We build robot and machine axes and have our motors made under contract by a motor works. We need an AC servo motor for our mid-size axis, to bolt onto gearboxes and machine plates already in production.

1. Rating: 0.85 kW, 5.39 N m continuous at 1,500 rpm and 6.9 A from our 220 V three-phase drive. Peak 15 N m within the drive's 20 A. Top speed 3,000 rpm.
2. Mounting face: 130 mm square, pilot 110 h7 and 6 mm high, four 9 mm holes on a 145 mm circle for M8 cap screws.
3. Output: shaft end 19 h6, 40 mm long, tip 58 mm from the face, 5 mm key. Our hubs have a 0.5 mm chamfer and seat on a 28 mm shoulder.
4. Shaft load: 490 N across the middle of the shaft end, 100 N along it, and a 2 kg pulley.
5. Room: 170 mm behind the face, 200 mm high with connectors closed, nothing wider than the face. Mass up to 7.5 kg.
6. Surroundings: 40 °C air, no fan, IP65. Gearbox oil may stand against the front.
7. Position feedback: 17-bit absolute, keeping its turn count without mains. The drive gives 5 V, RS-485 and 3.6 V from a battery in its cable. Service must be able to change the sensor.
8. Our cables end in MIL-DTL-5015 plugs, shell size 20: four-pole power and seven-pole feedback. Unplugged sockets need closures that can't get lost.
9. Axes creep slowly: torque ripple without current at most 2% of rated torque, peak to peak.
10. Volume 10,000 a year, at a factory cost of 110 euros or less.
11. The works has its own press and machine shops. Hand winders are scarce, so coils must be wound by machine. Tools must pay back within two years.

Holding brakes and overload protection are on our side.

---

## What the axis asks

Power checks: 5.39 N m × 157 rad/s = 847 W. The torque constant follows from the drive: 5.39 / 6.9 = 0.78 N m/A. That means 47 V between lines per 1,000 rpm, or 141 V at 3,000 rpm, which a 220 V drive can supply.

The side load acts 38 mm in front of the face. With bearing centres 14 and 100 mm behind it, the front bearing takes 490 × 138 / 86 = 786 N and the rear one 490 × 52 / 86 = 296 N.

## Fitting 15 N m into 170 mm

| Choice | Taken | Alternative | Why it loses |
|---|---|---|---|
| Magnets | NdFeB on the rotor's surface | Ferrite, far cheaper | About a third of the flux, so the 36 mm stack grows to about 108 and the body to 223 mm |
| Winding | One coil on each of 12 teeth | Coils spread over several slots | Crossing coil ends need roughly 25 mm a side against 10.5; the body reaches about 180 mm and winding by machine is harder |
| Frame | Extruded barrel between two cast shields | Die-cast barrel | A 70 mm core with 1° draft leaves 2.4 mm on the diameter to bore away, and its tool costs far more than a profile die |
| Feedback | Complete encoder with its own bearings | Open disc and reading head | It would read the rear bearing's play and needs clean assembly |

Length settles the first two rows, the cost aim the third.

## Torque from a 78 mm bore

Rated torque needs 5.39 / (2π × 0.0386² × 0.036) = 16 kPa of shear in the gap, and peak torque 45 kPa. Both are normal for these magnets.

Ten poles face twelve teeth. Four coils of 36 turns in series give 144 turns a phase. With an estimated 0.54 mWb a pole, 4.44 × 83.3 Hz × 144 × 0.933 × 0.00054 = 27 V a phase at 1,000 rpm, or 47 V between lines, as the drive needs.

The wire is 1.0 mm. A phase holds 144 × 0.125 m = 18 m, about 0.53 ohm hot, so copper loss is 3 × 6.9² × 0.53 = 76 W. A lane of 3.1 mm stays open between neighbouring coils for the winding needle.

Each magnet is 4.2 mm thick in the middle and 1.8 at its edges, with a crown of R20. The gap widens toward the edges, which keeps ripple down; I estimate 0.06 N m peak to peak. The running gap is (78 − 76.4) / 2 − 0.25 of band = 0.55 mm. At 3,000 rpm a magnet pulls 0.0174 kg × 0.036 m × 314² = 62 N, only 0.09 MPa on a bond that holds several MPa even when hot. The glass band also holds chips.

## A shoulder that must pass through the bearing

The front bearing goes on over the 28 mm shoulder, so its bore is the next standard size, 30 mm: a 6206. With the pulley's weight, 100 N of thrust and about 135 N from the rear bearing's spring, its equivalent load is about 950 N. The catalogue rating of 19.5 kN then gives (19.5 / 0.95)³ million turns, about 96,000 h at 1,500 rpm. Grease will set its life.

This bearing locates the shaft both ways, with a shoulder and a retaining ring on each of its rings. The rear 6204 floats against a wave washer, because aluminium outgrows steel by 86 × 11×10⁻⁶ × 60 K = 0.06 mm between the bearings.

At the shoulder's root the 19 mm shaft sees 490 N × 20 mm, or 15 MPa in bending. Under the keyway, a 16 mm circle sees 19 MPa of shear at 15 N m. Even tripled for the notches, 45 and 57 MPa stay far below C45's fatigue limits of about 250 and 150 MPa.

The oil seal, 28 × 45 × 7, starts 4.5 mm in front of the face, inside the pilot, so it adds little length. Its open side faces the gearbox oil.

## Corners for the mounting bolts

An M8 head on the 145 mm circle reaches in to a radius of 66 mm. Behind the flange the frame's corners are cut back to a 65 mm radius, and the lugs beside them end 42 mm off the middle, 2.8 mm from the head. The M5 frame screws sit 13° off the diagonals, and the heads of the front four lie 1 mm below the mounting face.

## Holding the stator when hot

The stack is 0.2 mm over the housing's bore. At 180 °C the housing opens by 0.43 mm and the stack drops in along a pin. At 100 °C it still grips by 0.07 mm with the bore at its upper limit.

## Materials and processes at 10,000 a year

| Pieces | Material | Process |
|---|---|---|
| Housing | aluminium 6063-T6 | extruded, sawn, bored, tapped |
| Shields, encoder cover, riser | aluminium A380 | die-cast with draft, seats machined |
| Stator and rotor sheets | electrical steel M400-50A | progressive dies; stator stack welded, rotor sheets interlocked |
| End insulators | PA6-GF30 V0 | injection moulded |
| Slot liners | aramid paper card | die-cut, folded hot |
| Slot wedges | phenolic laminate | cut from profile |
| Shaft | steel C45 | turned, knurled, milled, hardened at the seal, ground |
| Balance rings | aluminium 5052-H32 | blanked, bored |
| Encoder spring mount | stainless spring steel 301 | stamped, formed |
| Dust caps, gaskets | NBR | moulded; die-cut |

Bearings, seals, magnets, encoder, connectors and screws are bought.

## Leads, sockets and water

Three phase leads leave through a grommet centred 8 mm behind the stack and lie in one turn inside a riser under the power socket. That slack lets the socket be held above the riser while crimped pins snap in from behind. The earth pin is 2 mm longer, so it makes first. The earth lug sits on a toothed washer over bare metal.

Seven feedback cores loop round the encoder, so the cover comes off with its socket still wired.

O-rings of 1.5 mm lie in grooves that leave 1.15 mm under the bore, a squeeze of 0.35 mm. Riser and cover seat on metal beside 2 mm gaskets in 1.55 mm rebates. Each dust cap, its tether and the gasket under its socket are one moulding.

## Assembly and service

1. Wind the stator, varnish it and shrink it into the housing.
2. Press rings and core onto the shaft, bond and band the magnets, then press on the rear bearing.
3. Join the rotor to the front shield and guide both into the stator on a fixture.
4. Fit the rear shield, earth lead, riser and power socket.
5. Fit the encoder, set its zero, then close the cover.

For service, four screws free the cover. Once the encoder's plug and screws are out, an M5 screw in its hub jacks it off the shaft's taper.

## Check against the brief

| Need | Verdict |
|---|---|
| Continuous torque at 40 °C | To be tested. About 0.08 m² of surface at 10 W/m²K would run 95 K above the air on 76 W, at 135 °C before iron loss, so the machine's plate must carry part of the heat. The buyer has yet to state its size and temperature; failing that, the stack must grow by about 12 mm, with 27 turns of thicker wire a coil, which cuts copper loss to about 51 W and adds about 1 kg, within the limits on room and mass |
| 15 N m within 20 A | To be tested; 20 × 0.78 = 15.6 before saturation, which may take only 4% and must be worked out first |
| 3,000 rpm | To be tested under load; the 141 V of back-EMF leaves room below 220 V, and the magnets' bond holds |
| Mounting face, shaft end | Met with 9 mm holes on 145 mm, a 19 h6 × 40 mm end and its tip at 58 mm, but for the pilot: its tolerance, 109.98 ± 0.0175 mm, reaches 0.0025 mm below h7 and has to move up |
| Shaft load | Met by calculation: 45 MPa in the shaft with its notch, against about 250, about 96,000 h at the front bearing |
| Room | Met: 151 of 170 mm behind the face, 177.6 of 200 high, 130 wide like the face |
| Mass | Estimated 6.4 kg, to be weighed |
| IP65, gearbox oil at the front | To be tested |
| Feedback, sensor change | Met by the bought encoder, with 17 bits and a turn count kept on 3.6 V, and its jacking thread |
| Sockets, captive closures | Met by size 20 shells with four and seven pins and tethered caps; the feedback insert isn't specified yet and must match the buyer's plug |
| Ripple | Estimated 1.1%, to be tested |
| 110 euros | Not costed, which must be done before release; served by the extruded housing, machine-wound coils and interlocked rotor sheets |
| Machine winding | To be tested; the 3.2 mm slot mouth and 3.1 mm lane leave room for a needle |
| Tool payback | Not costed; tool prices are needed first |

Weak spots still open:

- No temperature sensor is fitted, so the drive must guard the winding by current; the buyer has to confirm that it can.
- The phenolic wedges stand less heat than the class F wire and limit the winding's temperature; they must become class F glass laminate.
- The bearings sit directly in aluminium. At 100 °C the 62 mm seat grows 0.05 mm more than its ring, which may then creep; the seat needs a steel sleeve or an O-ring.
- Without current the shaft turns freely; the buyer's brake must hold the axis.

design.py (build123d, millimetres) builds the pieces and their assembly, and ends with product, the parts list, where each made piece names the folder of its shop programs. Its other words: bodies: what moves as one, the first standing still; joins: how the copies of a body hold; joints: a tree, each at 0 in the pose drawn; flexible: thin and springy; cables: drawn only; order: each copy with the way it comes from, and how far; show: about six seconds of the product at work; stands: false if it is held, hung or bolted down; mounted: what a wall, door or bench holds; part_of: the larger machine; in_place: wound, tied or threaded where it sits; yearly: how many are made in a year; spec: the ratings, loads, sizes and flows of such a product; drives: what moves each axis; tools: tool points with their payload; tolerances: datums, sizes and fits that matter, by piece. Part 1 of 2:

FILE: design.py
"""AC servo motor, 130 mm flange: 0.85 kW, 5.39 N m, 6.9 A, 1500 rpm, 220 V class, IP65.

Twelve tooth coils in star turn a rotor of ten surface magnets; a 17-bit multi-turn encoder rides on the shaft's tail.
Pieces on the motor's axis have z backward along it and y up. A station is a distance behind the flange face.
"""
import math

from build123d import *


# ---------------------------------------------------------------- frame outline
FRAME = 130
HALF = FRAME / 2
LUG = 42  # the corners are relieved from here on, for the mounting bolts
LUG_R = 3.5
GROOVES = (18, 24, 30)  # off the middle of each side; top and underside have the last only
GROOVE_W = 4
GROOVE_DEPTH = 4
FRAME_PCD = 136
FRAME_ANGLE = 58
FRAME_HOLE = 5.5
M4_HOLE = 4.5
LOCK_WASHERS = {3: (3.1, 5.6, 1), 4: (4.1, 7, 1.2), 5: (5.1, 8.8, 1.6)}  # DIN 7980
FLAT_WASHER = (3.2, 7, 0.5)  # ISO 7089
STOCK = 0.5  # left on the castings for machining
FIT = 0.03  # comes off each spigot

# ---------------------------------------------------------------- front shield
FLANGE_T = 12
FLANGE_R = 24
FRONT_T = 18
MOUNT_PCD = 145  # with the pilot, the standard face of 130 mm servo motors: 4 x 9 on 145, 110 h7
MOUNT_HOLE = 9
PILOT_D = 110
PILOT_H = 6
RECESS_D = 96
RECESS_FLOOR = -1
BOSS_D = 65
BOSS_FACE = -5
BOSS_R = 0.8
RIB_W = 12
RIB_FACE = -3.5
NOTCH_W = 13.5
NOTCH_DEPTH = 6
WEB = 3.5
POCKET_WALL, POCKET_FLOOR = 3, 7.5  # the neck is cored from its joint face
EAR_CORES = [(59, 45.5), (46.3, 60), (52.5, 36)]  # blind, in and beside the back of each ear
EAR_CORE_D, EAR_CORE_DEPTH = 4.6, 7.5
SPIGOT_H = 5
SPIGOT_WALL = 3.2
CORD = 1.5  # O-rings
RING_GROOVE = (2, 1.15)  # width and depth
SEAL = (28, 45, 7)  # DIN 3760 shaft seal
SEAL_AT = -4.5
SEAL_END = SEAL_AT + SEAL[2]
SEAL_LIP_D = 43  # the seal is pressed against it
FRONT_BEARING = (30, 62, 16)  # 6206
FRONT_BEARING_AT = 6
FRONT_BEARING_END = FRONT_BEARING_AT + FRONT_BEARING[2]
FRONT_RELIEF_D = 56
FRONT_HUB_D = 71
FRONT_HUB_END = 27
BORE_CLIP = (65, 2, 2.15)  # DIN 472: groove diameter, ring, groove width
SHAFT_CLIP = (28.6, 1.5, 1.6)  # DIN 471

# ---------------------------------------------------------------- housing
HOUSING_L = 70
REAR_AT = FRONT_T + HOUSING_L
FRONT_BORE = 116
STATOR_BORE = 118
RELIEF = (2, 0.5)  # length and depth, before the stator's shoulder
FRAME_THREAD = 14.5
PIN_D = 4  # stands in the bore as a key, and clocks the stator on its way in
PIN_L = 8
PIN_AT = 65.5  # the riser keeps it in
LEAD_HOLE = 10
GROMMET = (7.5, 12.6, 1.3)  # bore, flanges and their thickness
LEAD_AT = 76
EARTH_AT = 58.5  # over the stator's key groove
EARTH_PAD = (9, 0.3)  # spot face, kept free of paint
EARTH_WINDOW = (21.4, 11)  # in the riser's floor
TOOTHED_WASHER = (4.3, 8, 0.5)  # DIN 6797
LABEL = (40, 28.5, 0.2)
LABEL_AT = 32.5

# ---------------------------------------------------------------- rear shield, from its joint face
REAR_T = 13.5
REAR_WALL = 4
WELL_ROOF = 19.5
FIELD_AT, FIELD_RIM = 6.5, 2.5  # the back is sunk inside a rim
SCREW_BOSS = 11
PLATFORM_D = 80  # carries the cover
PLATFORM_H = 22
REGISTER_D = 68
REGISTER_H = 26
DISH_D, DISH_FLOOR = 44, 24.5  # the register is sunk round the tail hole
REAR_BEARING = (20, 47, 14)  # 6204
REAR_BEARING_AT = 93
WAVE_WASHER = (46, 36, 0.6)  # outside, bore and strip
WAVES, WAVE_FREE = 3, 3.3  # their number and free height
WAVE_GAP = 2  # the wave washer presses with about 135 N in it
REAR_FLOOR = REAR_BEARING_AT - REAR_AT + REAR_BEARING[2] + WAVE_GAP
REAR_HUB_D = 59.5
REAR_HUB_END = 3
TAIL_HOLE = 22

# ---------------------------------------------------------------- cover, riser, receptacles, caps
GASKET, SQUEEZED = 2, 1.55  # rubber sheet under riser and cover, and the depth of its rebate
SHELL_GASKET, SHELL_SQUEEZED = 1, 0.8  # under the receptacles, where the screws squeeze it
COVER_AT = REAR_AT + PLATFORM_H
COVER_L = 41
COVER_D = 74  # at its flange; draft takes it to 72 at the end
COVER_WALL = 3
COVER_FLANGE = 3.5
COVER_BORE_L = 4.5
COVER_PCD = 83
EAR_D = 10
COVER_THREAD = 7.5
COVER_GASKET = (REGISTER_D + 0.3, 74.5)
GASKET_RECESS_D = 77.2  # outside it the cover seats on metal
PAD_W = 40.5
PAD_H = 52  # above the axis
RISER = 40
RISER_BASE, RISER_R, RISER_DRAFT, RISER_CHAMFER = RISER + 0.4, 2.2, 1, 0.5
RISER_TOP = HALF + 23.8  # above the axis
RISER_H = RISER_TOP - HALF - SQUEEZED
RISER_AT = 68
SHELL_ROOM = (33, 23)  # a cross between four corner posts, under each receptacle
RISER_FLOOR = 2.25  # above the rebate
FOOT, FOOT_R = 32, 3  # stands on the housing, inside the gasket
FOOT_PLAY = 0.8
RISER_SCREW_X = 11.5
SHELL_FLANGE = 38.1  # MIL-DTL-5015 box receptacle, shell size 20: flange 38.1, holes 29.4 apart, thread 1 1/4-18
SHELL_HOLES = 29.4
SHELL_HOLE = 3.2
SHELL_D = 31.75
SHELL_PITCH = 25.4 / 18
SHELL_PLATE = 2.2
SHELL_H = 19
SHELL_TURNS = 9
SHELL_COLLAR = (32.2, 2)
SHELL_BACK, SHELL_BACK_D = 5, 28.5
CUP_L = 4  # solder cups of the feedback receptacle
EARTH_LEAD = 2  # the earth pin is so much longer: it makes first and breaks last
SHELL_THREAD = 7  # depth of the M3 threads under it
POWER_PINS = {"PE": (-6, 0), "U": (0, -6), "V": (6, 0), "W": (0, 6)}  # across, backward
FEEDBACK_PINS = {"shield": (-8, 0), "battery-": (-4, -7), "battery+": (4, -7), "data-": (8, 0), "0 V": (0, 0), "data+": (4, 7), "5 V": (-4, 7)}
CAP_D = 38.5
CAP_TOP = 1.8
CAP_BORE, CAP_MOUTH = 31.1, 32.3  # stretched over the thread
CAP_WALL = 1.75
CAP_BEADS = (5, 7)  # two beads catch in the thread, so many pitches below its end
CAP_DEPTH = 15
CAP_DISH, CAP_BUTTON, CAP_SINK = 34.5, 27.5, 0.4
TAB_W, TAB_REACH = 8, 25.5
TETHER_W, TETHER_REACH = 9.5, 26

# ---------------------------------------------------------------- stator
SHEET = 0.5
SHEETS = 72
STACK = SHEET * SHEETS
STACK_AT = 32
STACK_END = STACK_AT + STACK
SHRINK_FIT = 0.2  # the housing is heated to 180 C for it; it still grips by 0.07 at 100 C
SLOTS = 12
AIR_BORE = 78
TOOTH_W = 10
TOOTH_ROOT = 52
SHOE_BACK = 41.3
SHOE_SLOPE = 30
SLOT_MOUTH = 3.2
SLOT_R = 0.5
PEG_PCD, PEG_HOLE, PEG_L = 108, 3, 3
KEY_GROOVE = (PIN_D + 0.1, 2.3)  # at the top, for the pin
WELD_GROOVE, WELD_ANGLES = (3, 1), (0, 120, 240)
LINER_T, LINER_R, LINER_LIP = 0.25, 0.4, 4.2
LINER_OVER = 3  # beyond each end of the stack: 3.25 of creepage from wire to iron
WEDGE_W, WEDGE_SOLE, WEDGE_T = 10, 5, 1.2
INSULATOR_D, INSULATOR_BORE = 113, AIR_BORE + 1
INSULATOR_WALL = 1.3
INSULATOR_T = LINER_OVER + INSULATOR_WALL
CHEEK_W, CHEEK_H = (15, 20), (8.5, 10)  # at the shoe and at the yoke
WIRE_BEND = 1.2
COIL_BUILD = (4.3, 6.2)  # 36 turns of 1.0 mm wire: thickness at the shoe and at the yoke; a lane of 3.1 stays open for the needle

# ---------------------------------------------------------------- rotor
POSE = 8
SHAFT_D = 19  # output end 19 h6 x 40 with a 5 x 5 key
SHAFT_OUT = 58
COLLAR_D = SEAL[0]
COLLAR_OUT = 18
COLLAR_R = 0.5  # DIN 748: a hub with a chamfer of 0.5 seats on the collar
KEY = (5, 5, 25)
KEY_TIP = 2.5
KEYWAY_W, KEYWAY_DEPTH = KEY[0] - 0.02, 3  # DIN 6885, tight seat P9
END_THREAD = 12  # M5, depth
END_CENTRE = 6.2
SHOULDER_D = 38
CORE_BORE = 34
CORE_FIT = 0.05
BEARING_FIT = 0.01
REAR_SHOULDER_D = 26
TAIL_D = 14
TAPER_D = 9  # 1:10 encoder taper, at the hub's mouth
TAPER_AT, TAPER_END = 114, 123.5
TAIL_THREAD = 10  # M4
TAIL_CENTRE = 4.8
POLES = 10
MAGNET_SEAT = 34
MAGNET_W = 19
MAGNET_D = 76.4  # over the crowns
CROWN_R = 20  # the gap widens toward each magnet's edges, which keeps cogging near 1% of the rated torque
ROTOR_D = 72.4  # over the ribs between the magnets
ROTOR_PCD, ROTOR_HOLE = 50, 6
LOCK_PCD, LOCK_D, LOCK_H, LOCK_FIT = 58, 3, 0.25, 0.02  # half-sheared pegs lock each sheet into the next
BAND_T = 0.25
BALANCE_D, BALANCE_T, BALANCE_CHAMFER = 74, 3, 0.6

# ---------------------------------------------------------------- encoder
ENCODER_D, ENCODER_L = 48, 24
ENCODER_AT = 120.5
ENCODER_STEP = (44, 3)  # leaves the mount's tabs room to bend
ENCODER_FLATS = 46.8
HUB_AT, HUB_D = 115, 14
HUB_BORE_L, HUB_SEAT, HUB_WELL = 9.5, 13.5, 8
BACK_OFF = 5  # the hub's screw hole is tapped M5: a screw in it jacks the encoder off the taper
SPRING_AT = REAR_AT + REGISTER_H
SPRING_T, SPRING_R, SPRING_H = 0.3, 1.2, 4
SPRING_RING = (26, 41)
SPRING_ARM, SPRING_CORNER = 10, 1
SPRING_LEGS, SPRING_PCD, SPRING_FEET = 44.7, 55, 63
SPRING_SCREW, SPRING_TAB = 13.5, 19  # the tabs' screws and ends, above the feet
SPRING_HOLE, SPRING_SLOT = 3.4, 5  # the slots take up the encoder's place on the taper
SPRING_THREAD = 9
SOCKET_ANGLE, SOCKET_R, SOCKET_AT = 180, 17.5, 134
SOCKET_PITCH = 2
SOCKET_WAYS = ("battery+", "battery-", "shield", "0 V", "data-", "data+", "5 V")
SOCKET_H, PLUG_H = 6, 8


def polar(radius, angle):
    return radius * math.cos(math.radians(angle)), radius * math.sin(math.radians(angle))


def lean(depth, angle):
    return depth * math.tan(math.radians(angle))


FRAME_SCREWS = [polar(FRAME_PCD / 2, FRAME_ANGLE + 90 * i) for i in range(4)]
MOUNT_HOLES = [polar(MOUNT_PCD / 2, 45 + 90 * i) for i in range(4)]
COVER_SCREWS = [polar(COVER_PCD / 2, 45 + 90 * i) for i in range(4)]
SPRING_SCREWS = [polar(SPRING_PCD / 2, a) for a in (0, 180)]
PEGS = [polar(PEG_PCD / 2, 30 + 120 * i) for i in range(3)]
ROTOR_HOLES = [polar(ROTOR_PCD / 2, 90 + 72 * i) for i in range(5)]
LOCKS = [polar(LOCK_PCD / 2, 270 + 72 * i) for i in range(5)]
SHELL_SCREWS = [(x * SHELL_HOLES / 2, y * SHELL_HOLES / 2) for x, y in ((1, 1), (-1, 1), (-1, -1), (1, -1))]
RISER_SCREWS = [(-RISER_SCREW_X, 0), (RISER_SCREW_X, 0)]
LOW = (Align.CENTER, Align.CENTER, Align.MIN)
HIGH = (Align.CENTER, Align.CENTER, Align.MAX)


# ================================================================ sketches
def section(points):
    """A face to revolve about z, from corners (r, z) or (r, z, fillet)."""
    with BuildSketch() as face:
        with BuildLine():
            Polyline([p[:2] for p in points], close=True)
        make_face()
        for p in points:
            if len(p) == 3:
                fillet(face.vertices().sort_by_distance((p[0], p[1], 0))[0], p[2])
    return Plane.XZ * face.sketch


def frame_outline(finned=True):
    """The outline that housing and shields share: a cross over a circle, with cooling grooves."""
    with BuildSketch() as outline:
        RectangleRounded(FRAME, 2 * LUG, LUG_R)
        RectangleRounded(2 * LUG, FRAME, LUG_R)
        Circle(HALF - 0.01)
        fillet([v for v in outline.vertices() if abs(math.hypot(v.X, v.Y) - HALF) < 0.1], 1)
        if finned:
            with Locations([(x * HALF, y * g) for x in (1, -1) for y in (1, -1) for g in GROOVES]):
                RectangleRounded(2 * GROOVE_DEPTH, GROOVE_W, 1, mode=Mode.SUBTRACT)
            with Locations([(x * GROOVES[-1], y * HALF) for x in (1, -1) for y in (1, -1)]):
                RectangleRounded(GROOVE_W, 2 * GROOVE_DEPTH, 1, mode=Mode.SUBTRACT)
    return outline.sketch


def cover_outline():
    """The round flange of the encoder cover with its four ears."""
    with BuildSketch() as outline:
        Circle(PLATFORM_D / 2)
        with Locations(COVER_SCREWS):
            Circle(EAR_D / 2)
        fillet([v for v in outline.vertices() if abs(math.hypot(v.X, v.Y) - PLATFORM_D / 2) < 0.01 and abs(v.Y) > 1], 2)
    return outline.sketch


def riser_windows():
    """The openings in the riser's floor: for the grommet and for the earth lug."""
    with BuildSketch() as windows:
        with Locations((0, RISER_AT - LEAD_AT)):
            Circle(GROMMET[1] / 2 + 0.8)
        with Locations((0, RISER_AT - EARTH_AT)):
            SlotOverall(*EARTH_WINDOW)
    return windows.sketch


def shell_room():
    """The room for the leads under a receptacle."""
    with BuildSketch() as room:
        Rectangle(*SHELL_ROOM)
        Rectangle(*SHELL_ROOM[::-1])
        fillet(room.vertices(), 2)
    return room.sketch


def slot_wall(inset=0.0):
    """Half a stator slot, about its middle on y: the mouth end of the shoe, the tooth's two corners, and the slot's deepest point."""
    half, slope = math.radians(180 / SLOTS), math.radians(SHOE_SLOPE)
    side, root = TOOTH_W / 2 + inset, TOOTH_ROOT - inset
    back = SHOE_BACK + inset * (1 - math.sin(slope)) / math.cos(slope)
    turn = lambda u, v: (v * math.sin(half) - u * math.cos(half), v * math.cos(half) + u * math.sin(half))
    corner = turn(side, back)
    mouth = (SLOT_MOUTH / 2, corner[1] - (corner[0] - SLOT_MOUTH / 2) * math.tan(slope - half))
    return [mouth, corner, turn(side, root), (0, root / math.cos(half))]


def liner_line():
    """The middle line of a slot liner, from lip to lip."""
    mouth, corner, root, deepest = (Vector(p) for p in slot_wall(LINER_T / 2))
    half = [corner + (mouth - corner).normalized() * LINER_LIP, corner, root]
    return [(p.X, p.Y) for p in half] + [(0, deepest.Y)] + [(-p.X, p.Y) for p in half[::-1]]


def spigot_contour(d, way):
    """A shield's turned spigot, from its chamfered end to the joint face at z = 0."""
    r = (d - FIT) / 2
    return [(r - 0.6, way * SPIGOT_H), (r, way * (SPIGOT_H - 0.6)), (r, 0)]


def ring_groove(d, at):
    """The O-ring groove of a spigot, about z = at."""
    w, r = RING_GROOVE[0] / 2, d / 2 - RING_GROOVE[1]
    return section([(r, at - w), (d / 2 + 1, at - w), (d / 2 + 1, at + w), (r, at + w)])


# Turned contours, as (radius, z)
SHOULDER = STACK_AT - FRONT_T
PILOT_TURNED = PILOT_D - 0.02
REAR_SEAT_D = REAR_BEARING[1] + 0.01  # the rear bearing floats
PILOT_CONTOUR = [(PILOT_TURNED / 2 - 0.6, -PILOT_H), (PILOT_TURNED / 2, 0.6 - PILOT_H), (PILOT_TURNED / 2, 0)]
SEAL_BORE = [(SEAL[1] / 2 + 1.2, BOSS_FACE), (SEAL[1] / 2, BOSS_FACE + 1.2), (SEAL[1] / 2, SEAL_END), (SEAL_LIP_D / 2, SEAL_END), (SEAL_LIP_D / 2, FRONT_BEARING_AT - 1)]
FRONT_SEAT = [(FRONT_BEARING[1] / 2 + 0.8, FRONT_HUB_END), (FRONT_BEARING[1] / 2, FRONT_HUB_END - 0.8), (FRONT_BEARING[1] / 2, FRONT_BEARING_AT),
              (FRONT_RELIEF_D / 2 - 1, FRONT_BEARING_AT)]
HOUSING_BORE = [(STATOR_BORE / 2 + 0.6, HOUSING_L), (STATOR_BORE / 2, HOUSING_L - 1), (STATOR_BORE / 2, SHOULDER + RELIEF[0]), (STATOR_BORE / 2 + RELIEF[1], SHOULDER + RELIEF[0] / 2),
                (STATOR_BORE / 2 + RELIEF[1], SHOULDER, RELIEF[1]), (FRONT_BORE / 2, SHOULDER), (FRONT_BORE / 2, 1), (FRONT_BORE / 2 + 0.6, 0)]
REAR_SEAT = [(REAR_BEARING[1] / 2 + 0.8, REAR_HUB_END), (REAR_SEAT_D / 2, REAR_HUB_END + 0.8), (REAR_SEAT_D / 2, REAR_FLOOR),
             (TAIL_HOLE / 2, REAR_FLOOR), (TAIL_HOLE / 2, REGISTER_H)]
REGISTER_CONTOUR = [(REGISTER_D / 2 - 0.55, REGISTER_H), (REGISTER_D / 2 - 0.05, REGISTER_H - 0.5), (REGISTER_D / 2 - 0.05, PLATFORM_H)]
COVER_BORE = [(GASKET_RECESS_D / 2, 0), (GASKET_RECESS_D / 2, SQUEEZED), (REGISTER_D / 2 + 0.4, SQUEEZED), (REGISTER_D / 2, SQUEEZED + 0.4), (REGISTER_D / 2, COVER_BORE_L)]


def taper_r(station):
    return TAPER_D / 2 - (station - HUB_AT) / 20


FRONT_JOURNAL = FRONT_BEARING[0] + BEARING_FIT
REAR_JOURNAL = REAR_BEARING[0] + BEARING_FIT
CORE_SEAT = CORE_BORE + CORE_FIT
JOURNAL_AT = SEAL_END
SEAT_FROM, SEAT_TO = STACK_AT - BALANCE_T, STACK_END + BALANCE_T + 1
JOURNAL_END = REAR_BEARING_AT + REAR_BEARING[2] + 0.5
SHAFT_FRONT = [(SHAFT_D / 2 - 0.6, -SHAFT_OUT), (SHAFT_D / 2, 0.6 - SHAFT_OUT), (SHAFT_D / 2, -COLLAR_OUT, COLLAR_R), (COLLAR_D / 2 - 0.6, -COLLAR_OUT),
               (COLLAR_D / 2, 1.2 - COLLAR_OUT), (COLLAR_D / 2, JOURNAL_AT), (FRONT_JOURNAL / 2, JOURNAL_AT + 0.6), (FRONT_JOURNAL / 2, FRONT_BEARING_END, 0.5),
               (SHOULDER_D / 2 - 0.5, FRONT_BEARING_END), (SHOULDER_D / 2, FRONT_BEARING_END + 0.5)]
SHAFT_REAR = [(SHOULDER_D / 2, SEAT_FROM), (CORE_SEAT / 2, SEAT_FROM, 0.5), (CORE_SEAT / 2, SEAT_TO - 1), (CORE_SEAT / 2 - 0.5, SEAT_TO),
              (REAR_SHOULDER_D / 2, SEAT_TO, 1), (REAR_SHOULDER_D / 2, REAR_BEARING_AT), (REAR_JOURNAL / 2, REAR_BEARING_AT, 0.5),
              (REAR_JOURNAL / 2, JOURNAL_END - 0.5), (REAR_JOURNAL / 2 - 0.5, JOURNAL_END), (TAIL_D / 2, JOURNAL_END, 0.5), (TAIL_D / 2, TAPER_AT),
              (taper_r(TAPER_AT), TAPER_AT, 0.5), (taper_r(TAPER_END - 0.3), TAPER_END - 0.3), (taper_r(TAPER_END) - 0.3, TAPER_END)]


def tapped_hole(d, pitch, depth):
    """A blind thread from z = 0 down, at its major diameter, with the drilled hole beneath."""
    core, drilled = (d - pitch) / 2, depth + 2 * pitch
    with BuildPart() as hole:
        revolve(section([(0, 0), (d / 2, 0), (d / 2, -depth), (core, -depth), (core, -drilled), (0, -drilled - lean(core, 20))]), Axis.Z)
    return hole.part


def drafted(sketch, plane, height, angle, radius=0):
    """The sketch, laid on the plane and extruded; its walls lean in by the angle, and the radius rounds its far end."""
    prisms = []
    for face in sketch.faces():
        with BuildPart() as prism:
            extrude(face, abs(height), dir=(0, 0, math.copysign(1, height)))
            draft([f for f in prism.faces() if f.bounding_box().size.Z > abs(height) / 2], Plane.XY, math.copysign(angle, height))
            if radius:
                fillet(prism.faces().sort_by(Axis.Z, reverse=height > 0)[0].edges(), radius)
        prisms.append(plane * prism.part)
    return prisms


def rounded_square(side, radius):
    with BuildSketch() as square:
        RectangleRounded(side, side, radius)
    return square.sketch


def on_top(height, along):
    """A plane that faces up, with its y toward the shaft."""
    return Plane((0, height, along), x_dir=(1, 0, 0), z_dir=(0, 1, 0))


# ================================================================ frame
def front_shield_casting():
    rim, web = FRONT_BORE / 2 - SPIGOT_WALL, RECESS_FLOOR + WEB
    pilot, spigot, hub = PILOT_D / 2 + STOCK, FRONT_BORE / 2 + STOCK, FRONT_HUB_D / 2
    top = FRONT_T + SPIGOT_H
    with BuildPart() as cast:
        # flange and neck lean away from the parting at the back of the ears
        add(drafted(rounded_square(FRAME, FLANGE_R), Plane.XY.offset(FLANGE_T), -FLANGE_T - STOCK, 1.5, 1.6))
        add(drafted(frame_outline(finned=False), Plane.XY.offset(FLANGE_T), FRONT_T - FLANGE_T + STOCK, 2))
        # pilot, spigot and bearing hub
        revolve(section([(0, BOSS_FACE), (BOSS_D / 2 + 2, BOSS_FACE), (BOSS_D / 2 + 2, -PILOT_H), (pilot, -PILOT_H), (pilot + 0.25, 0),
                         (spigot + 0.2, FRONT_T), (spigot, top), (hub + 2, top), (hub + 2, FRONT_HUB_END), (0, FRONT_HUB_END)]), Axis.Z)
        # ribbed recess in the pilot
        revolve(section([(0, -PILOT_H - 1), (RECESS_D / 2 + 0.1, -PILOT_H - 1), (RECESS_D / 2 - 0.5, RECESS_FLOOR, 1),
                         (BOSS_D / 2 + 0.5, RECESS_FLOOR, 1), (BOSS_D / 2, BOSS_FACE, BOSS_R), (0, BOSS_FACE)]), Axis.Z, mode=Mode.SUBTRACT)
        with BuildSketch(mode=Mode.PRIVATE) as ribs:
            with PolarLocations((BOSS_D + RECESS_D) / 4, 4, 45):
                Rectangle((RECESS_D - BOSS_D) / 2 + 5, RIB_W + 1)
        add(drafted(ribs.sketch, Plane.XY.offset(RECESS_FLOOR), RIB_FACE - RECESS_FLOOR, 10, BOSS_R))
        # room for the coil ends with four ribs
        revolve(section([(hub, FRONT_HUB_END + 1), (rim + 0.2, FRONT_HUB_END + 1), (rim - 0.9, web, 1.5), (hub + 1.1, web, 1.5)]), Axis.Z, mode=Mode.SUBTRACT)
        with BuildSketch(mode=Mode.PRIVATE) as webs:
            with PolarLocations((hub + rim) / 2, 4):
                Rectangle(rim - hub + 3, 3.5)
        add(drafted(webs.sketch, Plane.XY.offset(web), FLANGE_T - web, 3.5))
        # pockets keep the walls of neck and ears even
        reach, boss = HALF - POCKET_WALL + 0.3, FRAME_SCREWS[3][1] + SCREW_BOSS / 2
        with BuildSketch(mode=Mode.PRIVATE) as pocket:
            Circle(reach)
            with PolarLocations(0, 4), Locations((0, boss)):
                RectangleRounded(HALF - GROOVE_DEPTH - 0.5, LUG - POCKET_WALL - boss, 2, align=Align.MIN)
            fillet([v for v in pocket.vertices() if abs(math.hypot(v.X, v.Y) - reach) < 0.01 and abs(v.Y) > 1], 1)
            Circle(spigot + 0.2, mode=Mode.SUBTRACT)
        add(drafted(pocket.sketch, Plane.XY.offset(FRONT_T + STOCK), POCKET_FLOOR - FRONT_T - STOCK, 2.8, 0.8), mode=Mode.SUBTRACT)
        with Locations((0, 0, FLANGE_T)), PolarLocations(0, 4), Locations(EAR_CORES):
            Cone(EAR_CORE_D / 2 - 0.5, EAR_CORE_D / 2, EAR_CORE_DEPTH, align=HIGH, mode=Mode.SUBTRACT)
        # cores of the seal's and the bearing's seat
        seat, seal, lip, relief = FRONT_BEARING[1] / 2 - 0.3, SEAL[1] / 2 - 0.3, SEAL_LIP_D / 2 - STOCK, FRONT_RELIEF_D / 2
        revolve(section([(0, -PILOT_H), (seal, -PILOT_H), (seal - 0.55, SEAL_END - STOCK), (lip, SEAL_END - STOCK), (lip + 0.25, SEAL_END + 1.5),
                         (seal + 1.5, SEAL_END + 1.5), (seal + 2.5, SEAL_END, 0.8), (relief - 0.4, SEAL_END, 0.8), (relief, FRONT_BEARING_AT + STOCK),
                         (seat - 0.8, FRONT_BEARING_AT + STOCK, 0.8), (seat, FRONT_HUB_END), (0, FRONT_HUB_END)]), Axis.Z, mode=Mode.SUBTRACT)
        # notches for the heads of the frame screws
        x, y = FRAME_SCREWS[0]
        with BuildSketch(mode=Mode.PRIVATE) as notches:
            with PolarLocations(0, 4), Locations((x, y + NOTCH_W / 2)):
                SlotCenterToCenter(NOTCH_W, NOTCH_W, rotation=90)
        add(drafted(notches.sketch, Plane.XY.offset(-STOCK), NOTCH_DEPTH + STOCK, 4), mode=Mode.SUBTRACT)
        # cored leads of the eight holes
        with Locations(Plane.XY.offset(-STOCK)), Locations(MOUNT_HOLES):
            Cone(MOUNT_HOLE / 2 - 0.2, MOUNT_HOLE / 2 - 0.85, FLANGE_T + STOCK, align=LOW, mode=Mode.SUBTRACT)
        with Locations(Plane.XY.offset(NOTCH_DEPTH)), Locations(FRAME_SCREWS):
            Cone(FRAME_HOLE / 2 - 0.2, FRAME_HOLE / 2 - 0.85, FRONT_T + STOCK - NOTCH_DEPTH, align=LOW, mode=Mode.SUBTRACT)
    return cast.part


def make_front_shield():
    with BuildPart() as shield:
        add(front_shield_casting())
        # flange face and pilot
        revolve(section([*PILOT_CONTOUR, (FRAME, 0), (FRAME, -PILOT_H)]), Axis.Z, mode=Mode.SUBTRACT)
        # joint face, spigot and O-ring groove
        spigot = [(r, z + FRONT_T) for r, z in spigot_contour(FRONT_BORE, 1)]
        revolve(section([*spigot, (FRAME, FRONT_T), (FRAME, FRONT_T + SPIGOT_H)]), Axis.Z, mode=Mode.SUBTRACT)
        revolve(ring_groove(FRONT_BORE, FRONT_T + SPIGOT_H / 2), Axis.Z, mode=Mode.SUBTRACT)
        # seats of seal, bearing and retaining ring
        revolve(section([(0, BOSS_FACE), *SEAL_BORE, (0, SEAL_BORE[-1][1])]), Axis.Z, mode=Mode.SUBTRACT)
        revolve(section([(0, FRONT_HUB_END), *FRONT_SEAT, (0, FRONT_BEARING_AT)]), Axis.Z, mode=Mode.SUBTRACT)
        with Locations((0, 0, FRONT_BEARING_END)):
            Cylinder(BORE_CLIP[0] / 2, BORE_CLIP[2], align=LOW, mode=Mode.SUBTRACT)
        with Locations(MOUNT_HOLES):
            Hole(MOUNT_HOLE / 2, FRONT_T)
        with Locations(FRAME_SCREWS):
            Hole(FRAME_HOLE / 2, FRONT_T)
    return shield.part


def make_housing():
    with BuildPart() as housing:
        extrude(frame_outline(), HOUSING_L)
        # one stepped bore takes both spigots and stops the stator
        revolve(section([(0, HOUSING_L), *HOUSING_BORE, (0, 0)]), Axis.Z, mode=Mode.SUBTRACT)
        with Locations([Location((x, y, HOUSING_L)) for x, y in FRAME_SCREWS] + [Location((x, y, 0), (180, 0, 0)) for x, y in FRAME_SCREWS]):
            add(tapped_hole(5, 0.8, FRAME_THREAD), mode=Mode.SUBTRACT)
        # under the riser: lead hole, stator pin, earth screw and the riser's screws
        with BuildSketch(on_top(HALF, RISER_AT - FRONT_T)):
            with Locations((0, RISER_AT - LEAD_AT)):
                Circle(LEAD_HOLE / 2)
            with Locations((0, RISER_AT - PIN_AT)):
                Circle(PIN_D / 2)
            with Locations((0, RISER_AT - EARTH_AT), *RISER_SCREWS):
                Circle(2)
        extrude(amount=-12, mode=Mode.SUBTRACT)
        with Locations(on_top(HALF, EARTH_AT - FRONT_T)):
            Hole(EARTH_PAD[0] / 2, EARTH_PAD[1])
    return housing.part


JOINT_STOCK = 0.8  # the gate lies in this layer and is faced off with it


def rear_shield_casting():
    rim, spigot, hub = STATOR_BORE / 2 - SPIGOT_WALL, STATOR_BORE / 2 + STOCK, REAR_HUB_D / 2
    plate, well = FIELD_AT - REAR_WALL, PLATFORM_D / 2 - REAR_WALL
    with BuildPart() as cast:
        add(drafted(frame_outline(), Plane.XY.offset(-JOINT_STOCK), REAR_T + JOINT_STOCK, 1.3))
        # sunk field, platform, register and spigot
        with BuildSketch(mode=Mode.PRIVATE) as field:
            across, along = FRAME - 2 * (GROOVE_DEPTH + FIELD_RIM), 2 * (LUG - FIELD_RIM)
            Rectangle(across, along)
            Rectangle(along, across)
            Circle(across / 2 + 2)
            with PolarLocations(FRAME_PCD / 2, 4, FRAME_ANGLE):
                Circle(SCREW_BOSS / 2 + 0.5, mode=Mode.SUBTRACT)
            fillet([v for v in field.vertices() if abs(v.Y) > 1], 1.5)
        add(drafted(field.sketch, Plane.XY.offset(REAR_T), FIELD_AT - REAR_T, 3.6, 0.8), mode=Mode.SUBTRACT)
        add(drafted(cover_outline(), Plane.XY.offset(FIELD_AT), PLATFORM_H - FIELD_AT + STOCK, 1.3))
        with Locations((0, 0, PLATFORM_H + STOCK)):
            Cone(REGISTER_D / 2 + 0.6, REGISTER_D / 2 + 0.4, REGISTER_H - PLATFORM_H, align=LOW)
        with Locations((0, 0, -SPIGOT_H)):
            Cone(spigot, spigot + 0.2, SPIGOT_H - JOINT_STOCK, align=LOW)
        # hollow inside, round the bearing hub
        seat, tail = REAR_BEARING[1] / 2 - 0.3, TAIL_HOLE / 2 - 0.3
        revolve(section([(0, -SPIGOT_H), (rim, -SPIGOT_H), (rim - 0.5, plate, 1.5), (well + 0.6, plate, 1), (well - 0.1, WELL_ROOF, 1.2),
                         (hub + 0.9, WELL_ROOF, 1.2), (hub, REAR_HUB_END), (seat, REAR_HUB_END), (seat - 0.75, REAR_FLOOR - STOCK, 0.8),
                         (tail, REAR_FLOOR - STOCK), (tail - 0.35, DISH_FLOOR), (DISH_D / 2 - 1, DISH_FLOOR, 1), (DISH_D / 2, REGISTER_H + STOCK),
                         (0, REGISTER_H + STOCK)]), Axis.Z, mode=Mode.SUBTRACT)
        with BuildSketch(mode=Mode.PRIVATE) as ribs:
            with PolarLocations((hub + well) / 2, 4, 45):
                Rectangle(well - hub + 5, 4)
        add(drafted(ribs.sketch, Plane.XY.offset(WELL_ROOF), REAR_T - WELL_ROOF, 3.8))
        with Locations(Plane.XY.offset(-JOINT_STOCK)), Locations(FRAME_SCREWS):
            Cone(FRAME_HOLE / 2 - 0.85, FRAME_HOLE / 2 - 0.2, REAR_T + JOINT_STOCK, align=LOW, mode=Mode.SUBTRACT)
    return cast.part


def make_rear_shield():
    with BuildPart() as shield:
        add(rear_shield_casting())
        # joint face, spigot, O-ring groove, bearing seat, register and platform
        revolve(section([*spigot_contour(STATOR_BORE, -1), (FRAME, 0), (FRAME, -SPIGOT_H)]), Axis.Z, mode=Mode.SUBTRACT)
        revolve(ring_groove(STATOR_BORE, -SPIGOT_H / 2), Axis.Z, mode=Mode.SUBTRACT)
        revolve(section([(0, REAR_HUB_END), *REAR_SEAT, *REGISTER_CONTOUR, (HALF, PLATFORM_H), (HALF, REGISTER_H + 1), (0, REGISTER_H + 1)]), Axis.Z, mode=Mode.SUBTRACT)
        with Locations(FRAME_SCREWS):
            Hole(FRAME_HOLE / 2, REAR_T)
        with Locations([(x, y, PLATFORM_H) for x, y in COVER_SCREWS]):
            add(tapped_hole(4, 0.7, COVER_THREAD), mode=Mode.SUBTRACT)
        with Locations([(x, y, REGISTER_H) for x, y in SPRING_SCREWS]):
            add(tapped_hole(3, 0.5, SPRING_THREAD), mode=Mode.SUBTRACT)
    return shield.part


def cover_room():
    """The hollow of the cover."""
    inner, end, recess = REGISTER_D / 2 - 0.3, COVER_L - COVER_WALL, GASKET_RECESS_D / 2 - STOCK
    with BuildPart() as room:
        revolve(section([(0, -STOCK), (recess, -STOCK), (recess - 0.2, SQUEEZED - STOCK), (inner, SQUEEZED - STOCK), (inner - lean(COVER_L, 1.6), end, 1.5), (0, end)]), Axis.Z)
    return room.part


def harness_way():
    """A slide cores it through the cover's pad."""
    return drafted(shell_room(), on_top(PAD_H + 1, COVER_L / 2), -PAD_H / 2 - 1, 1.9)[0]


def cover_casting():
    outer = COVER_D / 2
    with BuildPart() as cast:
        revolve(section([(0, -STOCK), (outer, -STOCK), (outer - lean(COVER_L, 1.5), COVER_L, 1.2), (0, COVER_L)]), Axis.Z)
        add(drafted(cover_outline(), Plane.XY.offset(-STOCK), COVER_FLANGE + STOCK, 3))
        # pad of the feedback receptacle
        with BuildSketch(mode=Mode.PRIVATE) as pad:
            Rectangle(PAD_W, PAD_H + 0.9, align=(Align.CENTER, Align.MIN))
        add(drafted(pad.sketch, Plane.XY.offset(-STOCK), COVER_L + STOCK, 0.8))
        add(cover_room(), mode=Mode.SUBTRACT)
        add(harness_way(), mode=Mode.SUBTRACT)
    return cast.part


def make_encoder_cover():
    with BuildPart() as cover:
        add(cover_casting())
        split(bisect_by=Plane.XY)
        split(bisect_by=on_top(PAD_H, 0), keep=Keep.BOTTOM)
        revolve(section([(0, 0), *COVER_BORE, (0, COVER_BORE_L)]), Axis.Z, mode=Mode.SUBTRACT)
        with Locations(COVER_SCREWS):
            Hole(M4_HOLE / 2)
        with Locations(on_top(PAD_H, COVER_L / 2)), Locations(SHELL_SCREWS):
            add(tapped_hole(3, 0.5, SHELL_THREAD), mode=Mode.SUBTRACT)
    return cover.part


def riser_casting():
    with BuildPart() as cast:
        add(drafted(rounded_square(RISER_BASE, RISER_R), Plane.XY.offset(-STOCK), RISER_H + 2 * STOCK, RISER_DRAFT))
        add(drafted(rounded_square(FOOT + 2 * STOCK, FOOT_R + STOCK), Plane.XY.offset(-STOCK), -SQUEEZED, 10))
        # room for the leads between four corner posts
        add(drafted(shell_room(), Plane.XY.offset(RISER_H + STOCK), RISER_FLOOR - RISER_H - STOCK, 2.2), mode=Mode.SUBTRACT)
        add(drafted(riser_windows(), Plane.XY.offset(RISER_FLOOR), -RISER_FLOOR - SQUEEZED - STOCK, 5), mode=Mode.SUBTRACT)
    return cast.part


def make_riser_block():
    with BuildPart() as riser:
        add(riser_casting())
        split(bisect_by=Plane.XY.offset(-SQUEEZED))
        with BuildSketch():  # rebate for the gasket
            Rectangle(FRAME, FRAME)
            RectangleRounded(FOOT, FOOT, FOOT_R, mode=Mode.SUBTRACT)
        extrude(amount=-SQUEEZED, mode=Mode.SUBTRACT)
        split(bisect_by=Plane.XY.offset(RISER_H), keep=Keep.BOTTOM)
        chamfer(riser.faces().sort_by(Axis.Z)[-1].outer_wire().edges(), RISER_CHAMFER)
        with Locations(RISER_SCREWS):
            Hole(M4_HOLE / 2)
        with Locations([(x, y, RISER_H) for x, y in SHELL_SCREWS]):
            add(tapped_hole(3, 0.5, SHELL_THREAD), mode=Mode.SUBTRACT)
    return riser.part


def make_riser_gasket():
    with BuildPart() as gasket:
        with BuildSketch():
            RectangleRounded(RISER, RISER, 2)
            RectangleRounded(FOOT + FOOT_PLAY, FOOT + FOOT_PLAY, FOOT_R, mode=Mode.SUBTRACT)
        extrude(amount=GASKET)
    return gasket.part


def make_cover_gasket():
    with BuildPart() as gasket:
        with BuildSketch():
            Circle(COVER_GASKET[1] / 2)
            Circle(COVER_GASKET[0] / 2, mode=Mode.SUBTRACT)
        extrude(amount=GASKET)
    return gasket.part


def make_rating_label():
    with BuildPart() as label:
        with BuildSketch():
            RectangleRounded(LABEL[0], LABEL[1], 2)
        extrude(amount=LABEL[2])
    return label.part


CAP_UNDER = SHELL_SQUEEZED + SHELL_PLATE + SHELL_H  # the cap's roof, above the underside of its gasket


def make_dust_cap():
    """Cap, tether and the gasket under the receptacle: one rubber moulding."""
    top, skirt = CAP_UNDER + CAP_TOP, CAP_BORE / 2 + CAP_WALL
    with BuildPart() as cap:
        # lid with its pull tab
        with BuildSketch(Plane.XY.offset(CAP_UNDER)) as lid:
            Circle(CAP_D / 2)
            with Locations((TAB_REACH / 2, 0)):
                SlotOverall(TAB_REACH, TAB_W)
            fillet([v for v in lid.vertices() if v.X > 0 and abs(math.hypot(v.X, v.Y) - CAP_D / 2) < 0.01], 2.5)
        extrude(amount=CAP_TOP)
        fillet(cap.edges().group_by(Axis.Z)[-1], 0.7)
        with Locations((0, 0, top)):
            Cone(CAP_DISH / 2 - CAP_SINK, CAP_DISH / 2, CAP_SINK, align=HIGH, mode=Mode.SUBTRACT)
            Cone(CAP_BUTTON / 2 + CAP_SINK, CAP_BUTTON / 2, CAP_SINK, align=HIGH)
        bore, mouth = CAP_BORE / 2, CAP_UNDER - CAP_DEPTH
        beads = [(bore - 0.25 * (not side), CAP_UNDER - (n - side / 2) * SHELL_PITCH) for n in CAP_BEADS[::-1] for side in (-1, 0, 1)]
        revolve(section([(bore, CAP_UNDER), (skirt + 0.2, CAP_UNDER), (skirt, mouth, 0.5), (CAP_MOUTH / 2, mouth), (bore, mouth + 1), *beads]), Axis.Z)
        with BuildSketch():
            RectangleRounded(SHELL_FLANGE, SHELL_FLANGE, 3)
            Circle(CAP_MOUTH / 2, mode=Mode.SUBTRACT)
            with Locations(SHELL_SCREWS):
                Circle(SHELL_HOLE / 2, mode=Mode.SUBTRACT)
        extrude(amount=SHELL_GASKET)
        # tether
        low, high, start, reach = SHELL_GASKET / 2, CAP_UNDER + SHELL_GASKET / 2, -skirt - 0.5, SHELL_GASKET / 2 - TETHER_REACH
        with BuildSketch(Plane.XZ):
            with BuildLine():
                FilletPolyline((start, low), (reach, low), (reach, high), (start, high), radius=7)
            trace(line_width=SHELL_GASKET)
        extrude(amount=TETHER_W / 2, both=True)
    return cap.part


# ================================================================ stator
def make_stator_lamination():
    wall = slot_wall()
    right = [(SLOT_MOUTH / 2, AIR_BORE / 2 - 2), *wall[:3]]
    with BuildSketch() as slot:
        Polygon(*right, wall[3], *[(-x, y) for x, y in right[::-1]], align=None)
        fillet([v for v in slot.vertices() if abs(v.X) > SLOT_MOUTH], SLOT_R)
    with BuildPart() as sheet:
        with BuildSketch():
            Circle((STATOR_BORE + SHRINK_FIT) / 2)
            Circle(AIR_BORE / 2, mode=Mode.SUBTRACT)
            with PolarLocations(0, SLOTS, 180 / SLOTS):
                add(slot.sketch, mode=Mode.SUBTRACT)
            for (width, depth), angles in ((KEY_GROOVE, [90]), (WELD_GROOVE, WELD_ANGLES)):
                with Locations([Location(polar(STATOR_BORE / 2, a), a) for a in angles]):
                    RectangleRounded(2 * depth, width, 0.3, mode=Mode.SUBTRACT)
            with Locations(PEGS):
                Circle(PEG_HOLE / 2, mode=Mode.SUBTRACT)
        extrude(amount=SHEET)
    return sheet.part


def shoe_cap(cover=0.0):
    """The outline over a tooth's shoe; it reaches so far over the slots."""
    reach, side, back = CHEEK_W[0] / 2, TOOTH_W / 2 + cover, SHOE_BACK + lean(cover, SHOE_SLOPE)
    tip, start = back - lean(reach - side, SHOE_SLOPE), INSULATOR_BORE / 2 - 2
    with BuildSketch() as shoe:
        Polygon((reach, start), (reach, tip), (side, back), (-side, back), (-reach, tip), (-reach, start), align=None)
        Circle(INSULATOR_BORE / 2, mode=Mode.SUBTRACT)
    return shoe.sketch


def make_end_insulator():
    """Its walls back the liners where they stand out of the stack; its deck covers their cut ends and keeps them in place."""
    deck, root = Plane.XY.offset(LINER_OVER), TOOTH_ROOT - LINER_T
    # the cap of one tooth, between the two cheeks that hold its coil
    with BuildPart() as bobbin:
        with BuildSketch():
            add(shoe_cap())
            with Locations([(side * (TOOTH_W - INSULATOR_WALL) / 2, (SHOE_BACK + TOOTH_ROOT) / 2) for side in (1, -1)]):
                Rectangle(INSULATOR_WALL, TOOTH_ROOT - SHOE_BACK + 1)
        extrude(amount=LINER_OVER)
        with BuildSketch(Plane.XZ.offset(-TOOTH_ROOT)) as bar:
            with Locations((0, LINER_OVER)):
                Rectangle(TOOTH_W + 2 * LINER_T, INSULATOR_WALL, align=(Align.CENTER, Align.MIN))
            fillet(bar.vertices().group_by(Axis.Y)[-1], WIRE_BEND)
        extrude(amount=TOOTH_ROOT + 0.5 - SHOE_BACK)
        add(drafted(shoe_cap(LINER_T), deck, CHEEK_H[0] - LINER_OVER, 0.6))
        with BuildSketch(mode=Mode.PRIVATE) as cheek:
            with Locations((0, root)):
                Rectangle(CHEEK_W[1], 1.5, align=(Align.CENTER, Align.MIN))
        add(drafted(cheek.sketch, Plane.XY.offset(INSULATOR_T), CHEEK_H[1] - INSULATOR_T, 0.6))
    with BuildPart() as insulator:
        with BuildSketch():
            RegularPolygon(TOOTH_ROOT + INSULATOR_WALL, SLOTS, major_radius=False, rotation=180 / SLOTS)
            RegularPolygon(TOOTH_ROOT, SLOTS, major_radius=False, rotation=180 / SLOTS, mode=Mode.SUBTRACT)
        extrude(amount=LINER_OVER)
        with BuildSketch(deck):
            Circle(INSULATOR_D / 2)
            RegularPolygon(root, SLOTS, major_radius=False, rotation=180 / SLOTS, mode=Mode.SUBTRACT)
        extrude(amount=INSULATOR_WALL)
        with PolarLocations(0, SLOTS):
            add(bobbin.part)
        with Locations(deck), Locations(PEGS):
            Cone(PEG_HOLE / 2 - 0.15, PEG_HOLE / 2, LINER_OVER + PEG_L, align=HIGH)
    return insulator.part


def make_slot_liner():
    with BuildPart() as liner:
        with BuildSketch():
            with BuildLine():
                FilletPolyline(liner_line(), radius=LINER_R + LINER_T / 2)
            trace(line_width=LINER_T)
        extrude(amount=STACK + 2 * LINER_OVER, dir=(0, 0, 1))
    return liner.part


def wedge_outline():
    """A slot wedge's section: its bevels lie on the liner's lips."""
    (x, y), slope = slot_wall(LINER_T)[0], SHOE_SLOPE - 180 / SLOTS
    sole, edge = [(w / 2, y + lean(w / 2 - x, slope)) for w in (WEDGE_SOLE, WEDGE_W)]
    right = [sole, edge, (WEDGE_W / 2, sole[1] + WEDGE_T)]
    return right + [(-x, y) for x, y in right[::-1]]


def make_slot_wedge():
    with BuildPart() as wedge:
        with BuildSketch():
            Polygon(*wedge_outline(), align=None)
        extrude(amount=STACK + 2 * LINER_OVER)
    return wedge.part


COIL_FROM, COIL_TO = SHOE_BACK + 0.35, TOOTH_ROOT - LINER_T


def make_coil():
    """The turns on one tooth, about the middle of the stack."""
    wide, long = TOOTH_W + 2 * LINER_T, STACK + 2 * INSULATOR_T
    with BuildPart() as coil:
        for y, build in zip((COIL_FROM, COIL_TO), COIL_BUILD):
            with BuildSketch(Plane.XZ.offset(-y)):
                RectangleRounded(wide + 2 * build, long + 2 * build, build + WIRE_BEND)
        loft()
        with BuildSketch(Plane.XZ):
            RectangleRounded(wide, long, WIRE_BEND)
        extrude(amount=-HALF, mode=Mode.SUBTRACT)
    return coil.part


# ================================================================ rotor
KEYWAY_END = KEY_TIP + KEY[2] - SHAFT_OUT


def make_shaft():
    with BuildPart() as shaft:
        revolve(section([(0, -SHAFT_OUT), *SHAFT_FRONT, *SHAFT_REAR, (0, TAPER_END)]), Axis.Z)
        a, b = FRONT_BEARING_AT - SHAFT_CLIP[2], FRONT_BEARING_AT
        revolve(section([(SHAFT_CLIP[0] / 2, a), (SHOULDER_D, a), (SHOULDER_D, b), (SHAFT_CLIP[0] / 2, b)]), Axis.Z, mode=Mode.SUBTRACT)
        # keyway, open to the end
        with BuildSketch(on_top(SHAFT_D / 2 - KEYWAY_DEPTH, KEYWAY_END - KEY[2])):
            SlotOverall(2 * KEY[2], KEYWAY_W, rotation=90)
        extrude(amount=KEY[1], mode=Mode.SUBTRACT)
        # tapped centres at both ends
        with Locations(Location((0, 0, -SHAFT_OUT), (180, 0, 0))):
            add(tapped_hole(5, 0.8, END_THREAD), mode=Mode.SUBTRACT)
            Cone(0, END_CENTRE / 2, lean(END_CENTRE / 2, 60), align=HIGH, mode=Mode.SUBTRACT)
        with Locations((0, 0, TAPER_END)):
            add(tapped_hole(4, 0.7, TAIL_THREAD), mode=Mode.SUBTRACT)
            Cone(0, TAIL_CENTRE / 2, lean(TAIL_CENTRE / 2, 60), align=HIGH, mode=Mode.SUBTRACT)
    return shaft.part


def make_key():
    """Round at the collar end, y toward the shaft's tip; the M3 hole jacks it out."""
    with BuildPart() as key:
        with BuildSketch() as plan:
            Rectangle(KEY[0], KEY[2])
            fillet(plan.vertices().group_by(Axis.Y)[0], KEY[0] / 2 - 0.01)
        extrude(amount=KEY[1])
        chamfer(key.edges().group_by(Axis.Z)[-1], 0.25)
        with Locations((0, 1.5)):
            Hole(1.5)
    return key.part


def rotor_outline():
    with BuildSketch() as outline:
        Circle(ROTOR_D / 2)
        with PolarLocations(MAGNET_SEAT + 2, POLES, 90):
            Rectangle(4, MAGNET_W + 0.2, mode=Mode.SUBTRACT)
        Circle(CORE_BORE / 2, mode=Mode.SUBTRACT)
        with Locations(ROTOR_HOLES):
            Circle(ROTOR_HOLE / 2, mode=Mode.SUBTRACT)
    return outline.sketch


def make_rotor_lamination():
    """Five pegs on its back enter the pits of the next sheet."""
    with BuildPart() as sheet:
        extrude(rotor_outline(), SHEET)
        with Locations(LOCKS):
            Cylinder((LOCK_D - LOCK_FIT) / 2, LOCK_H, align=LOW, mode=Mode.SUBTRACT)
        with Locations(Plane.XY.offset(SHEET)), Locations(LOCKS):
            Cylinder(LOCK_D / 2, LOCK_H, align=LOW)
    return sheet.part


def make_rotor_end_lamination():
    """Pierced in place of the pegs: it ends the pack."""
    with BuildPart() as sheet:
        extrude(rotor_outline(), SHEET)
        with Locations(LOCKS):
            Hole((LOCK_D - LOCK_FIT) / 2)
    return sheet.part


def make_magnet():
    with BuildPart() as magnet:
        with BuildSketch():
            with Locations((0, MAGNET_D / 2 - CROWN_R)):
                Circle(CROWN_R)
            with Locations((0, MAGNET_SEAT)):
                Rectangle(MAGNET_W, 10, align=(Align.CENTER, Align.MIN), mode=Mode.INTERSECT)
        extrude(amount=STACK / 2 - 0.2, both=True)
    return magnet.part


def make_magnet_band():
    """Wound taut: it lies on the crowns and runs straight between them."""
    flat = (MAGNET_D / 2 - CROWN_R) * math.cos(math.pi / POLES) + CROWN_R
    with BuildPart() as band:
        for out, mode in ((BAND_T, Mode.ADD), (0, Mode.SUBTRACT)):
            with BuildSketch() as loop:
                RegularPolygon(flat + out, POLES, major_radius=False, rotation=90)
                fillet(loop.vertices(), CROWN_R + out)
            extrude(amount=STACK / 2 - 0.2, both=True, mode=mode)
    return band.part

def make_balance_ring():
    with BuildPart() as ring:
        Cylinder(BALANCE_D / 2, BALANCE_T, align=LOW)
        Hole(CORE_BORE / 2)
        chamfer(ring.edges().filter_by(GeomType.CIRCLE).group_by(SortBy.RADIUS)[0], BALANCE_CHAMFER)
    return ring.part


# ================================================================ encoder
def spring_lines():
    """The middle lines of the spring mount, as (across, z): from foot to foot, and from tab to tab."""
    low, high, tab = SPRING_T / 2, SPRING_H + SPRING_T / 2, (ENCODER_FLATS + SPRING_T) / 2
    halves = [(SPRING_LEGS / 2, high), (SPRING_LEGS / 2, low), (SPRING_FEET / 2, low)], [(tab, high), (tab, SPRING_TAB)]
    return [[(-x, z) for x, z in half[::-1]] + half for half in halves]


def make_spring_mount():
    """Keeps the encoder from turning and lets it follow the shaft: the legs give along x, the tabs along y, the ring along z."""
    with BuildPart() as mount:
        with BuildSketch(Plane.XY.offset(SPRING_H)) as centre:
            Circle(SPRING_RING[1] / 2)
            with PolarLocations(0, 2, angular_range=180):
                Rectangle(SPRING_LEGS - 2 * SPRING_R - SPRING_T, SPRING_ARM)
            fillet([v for v in centre.vertices() if abs(math.hypot(v.X, v.Y) - SPRING_RING[1] / 2) < 0.01], SPRING_CORNER)
        extrude(amount=SPRING_T)
        for plane, line in zip((Plane.XZ, Plane.YZ), spring_lines()):
            with BuildSketch(plane):
                with BuildLine():
                    FilletPolyline(line, radius=SPRING_R + SPRING_T / 2)
                trace(line_width=SPRING_T)
            extrude(amount=SPRING_ARM / 2, both=True)
        across = [e for e in mount.edges().filter_by(GeomType.LINE) if abs(e.length - SPRING_T) < 0.01]
        fillet([e for e in across if abs(e.center().X) > SPRING_FEET / 2 - 0.01 or e.center().Z > SPRING_TAB - 0.01], SPRING_CORNER)
        Hole(SPRING_RING[0] / 2)
        with Locations(SPRING_SCREWS):
            Hole(SPRING_HOLE / 2)
        with BuildSketch(Plane.XZ), Locations((0, SPRING_SCREW)):
            SlotOverall(SPRING_SLOT, SPRING_HOLE, rotation=90)
        extrude(amount=ENCODER_D, both=True, mode=Mode.SUBTRACT)
    return mount.part


def socket_plane(z):
    """The foot of the encoder's socket: it faces outward, with its row along the axis."""
    return Plane((*polar(SOCKET_R, SOCKET_ANGLE), z), x_dir=(0, 0, 1), z_dir=(*polar(1, SOCKET_ANGLE), 0))


ENCODER_SCREW = SPRING_AT + SPRING_SCREW - ENCODER_AT


def make_encoder_body():
    """The fixed part of the bought encoder, with its bearings, optics and board; its flats face along y."""
    r, step, bore = ENCODER_D / 2, ENCODER_STEP[0] / 2, HUB_D / 2 + 0.1
    with BuildPart() as body:
        revolve(section([(bore, 0), (step, 0, 0.5), (step, ENCODER_STEP[1] - 1), (r, ENCODER_STEP[1]), (r, ENCODER_L, 1), (bore, ENCODER_L)]), Axis.Z)
        Box(ENCODER_D + 1, ENCODER_FLATS, ENCODER_L, align=LOW, mode=Mode.INTERSECT)
        with PolarLocations(0, 2), Locations(on_top(ENCODER_FLATS / 2, ENCODER_SCREW)):
            add(tapped_hole(3, 0.5, SPRING_THREAD), mode=Mode.SUBTRACT)
        with Locations(socket_plane(SOCKET_AT - ENCODER_AT)):
            add(make_plug(len(SOCKET_WAYS)), mode=Mode.SUBTRACT)
    return body.part


def make_encoder_hub():
    """The turning part of the bought encoder: a hollow steel shaft with a 1:10 taper."""
    r, end = HUB_D / 2, ENCODER_AT + ENCODER_L - HUB_AT - 0.5
    with BuildPart() as hub:
        revolve(section([(TAPER_D / 2 + 0.3, 0), (r - 0.3, 0), (r, 0.3), (r, end), (HUB_WELL / 2, end), (HUB_WELL / 2, HUB_SEAT), (BACK_OFF / 2, HUB_SEAT),
                         (BACK_OFF / 2, HUB_BORE_L), (taper_r(HUB_AT + HUB_BORE_L), HUB_BORE_L), (taper_r(HUB_AT + 0.3), 0.3)]), Axis.Z)
    return hub.part


# ================================================================ bought parts
def ring(bore, outside, width):
    with BuildPart() as part:
        Cylinder(outside / 2, width, align=LOW)
        Hole(bore / 2)
    return part.part


def bearing_land(size):
    return size[0] / 2 + 0.16 * (size[1] - size[0])


def ball_track(size):
    """The radius on which a bearing's balls run, and their own."""
    return (size[0] + size[1]) / 4, 0.15 * (size[1] - size[0])


def make_inner_ring(size):
    r, land, w = size[0] / 2, bearing_land(size), size[2]
    with BuildPart() as part:
        revolve(section([(r, 0, 1), (land, 0), (land, w), (r, w, 1)]), Axis.Z)
        with Locations((0, 0, w / 2)):
            Torus(*ball_track(size), mode=Mode.SUBTRACT)
    return part.part


def make_outer_ring(size):
    r, land, w = size[1] / 2, bearing_land(size) + 0.1, size[2]
    lip = r - 0.13 * (size[1] - size[0])
    with BuildPart() as part:
        revolve(section([(land, 0.6), (lip, 0.6), (lip, 0), (r, 0, 1), (r, w, 1), (lip, w), (lip, w - 0.6), (land, w - 0.6)]), Axis.Z)
        track, ball = ball_track(size)
        with Locations((0, 0, w / 2)):
            Torus(track, ball - 0.05)
    return part.part


def make_retaining_ring(groove, thick, width):
    """width is positive on a shaft and negative in a bore."""
    r = groove / 2
    with BuildPart() as clip:
        with BuildSketch():
            Circle(max(r, r + width))
            Circle(min(r, r + width), mode=Mode.SUBTRACT)
            eyes = [polar(r + math.copysign(abs(width) / 2 + 1, width), 90 + way * 230 / r) for way in (1, -1)]
            with Locations(eyes):
                Circle(abs(width) / 2 + 0.6)
                Circle(1, mode=Mode.SUBTRACT)
            Rectangle(2.6, groove, align=(Align.CENTER, Align.MIN), mode=Mode.SUBTRACT)
        extrude(amount=thick)
    return clip.part


def make_wave_washer():
    outside, bore, thick = WAVE_WASHER
    rise = WAVE_GAP + 0.3 - thick
    wave = lambda r: Edge.make_spline([(*polar(r, a), rise / 2 * (1 + math.cos(math.radians(WAVES * a)))) for a in range(0, 360, 10)], periodic=True)
    with BuildPart() as washer:
        add(Solid.extrude(Face.make_surface_from_curves(wave(bore / 2), wave(outside / 2)), (0, 0, thick)))
    return washer.part


def make_shaft_seal():
    """Open side outward, with its garter spring and four webs."""
    lip, r, w = SEAL[0] / 2, SEAL[1] / 2 + 0.1, SEAL[2]  # its rubber jacket is 0.2 oversize
    with BuildPart() as seal:
        revolve(section([(r, 0), (r, w, 0.6), (lip + 0.4, w), (lip + 0.9, 3.5), (lip - 0.25, 2), (lip + 0.6, 1), (lip + 2.6, 1, 0.6), (lip + 2.6, w - 1.6, 0.6),
                         (r - 1.8, w - 1.6, 0.6), (r - 1.6, 0)]), Axis.Z)
        with Locations((0, 0, 2.6)):
            Torus(lip + 2.9, 0.9)
        with Locations((0, 0, 1.2)), PolarLocations(r - 2.6, 4, 60):
            Cylinder(1.4, w - 2, align=LOW)
    return seal.part


def make_o_ring(bore):
    with BuildPart() as part:
        Torus((bore + CORD) / 2, CORD / 2)
    return part.part
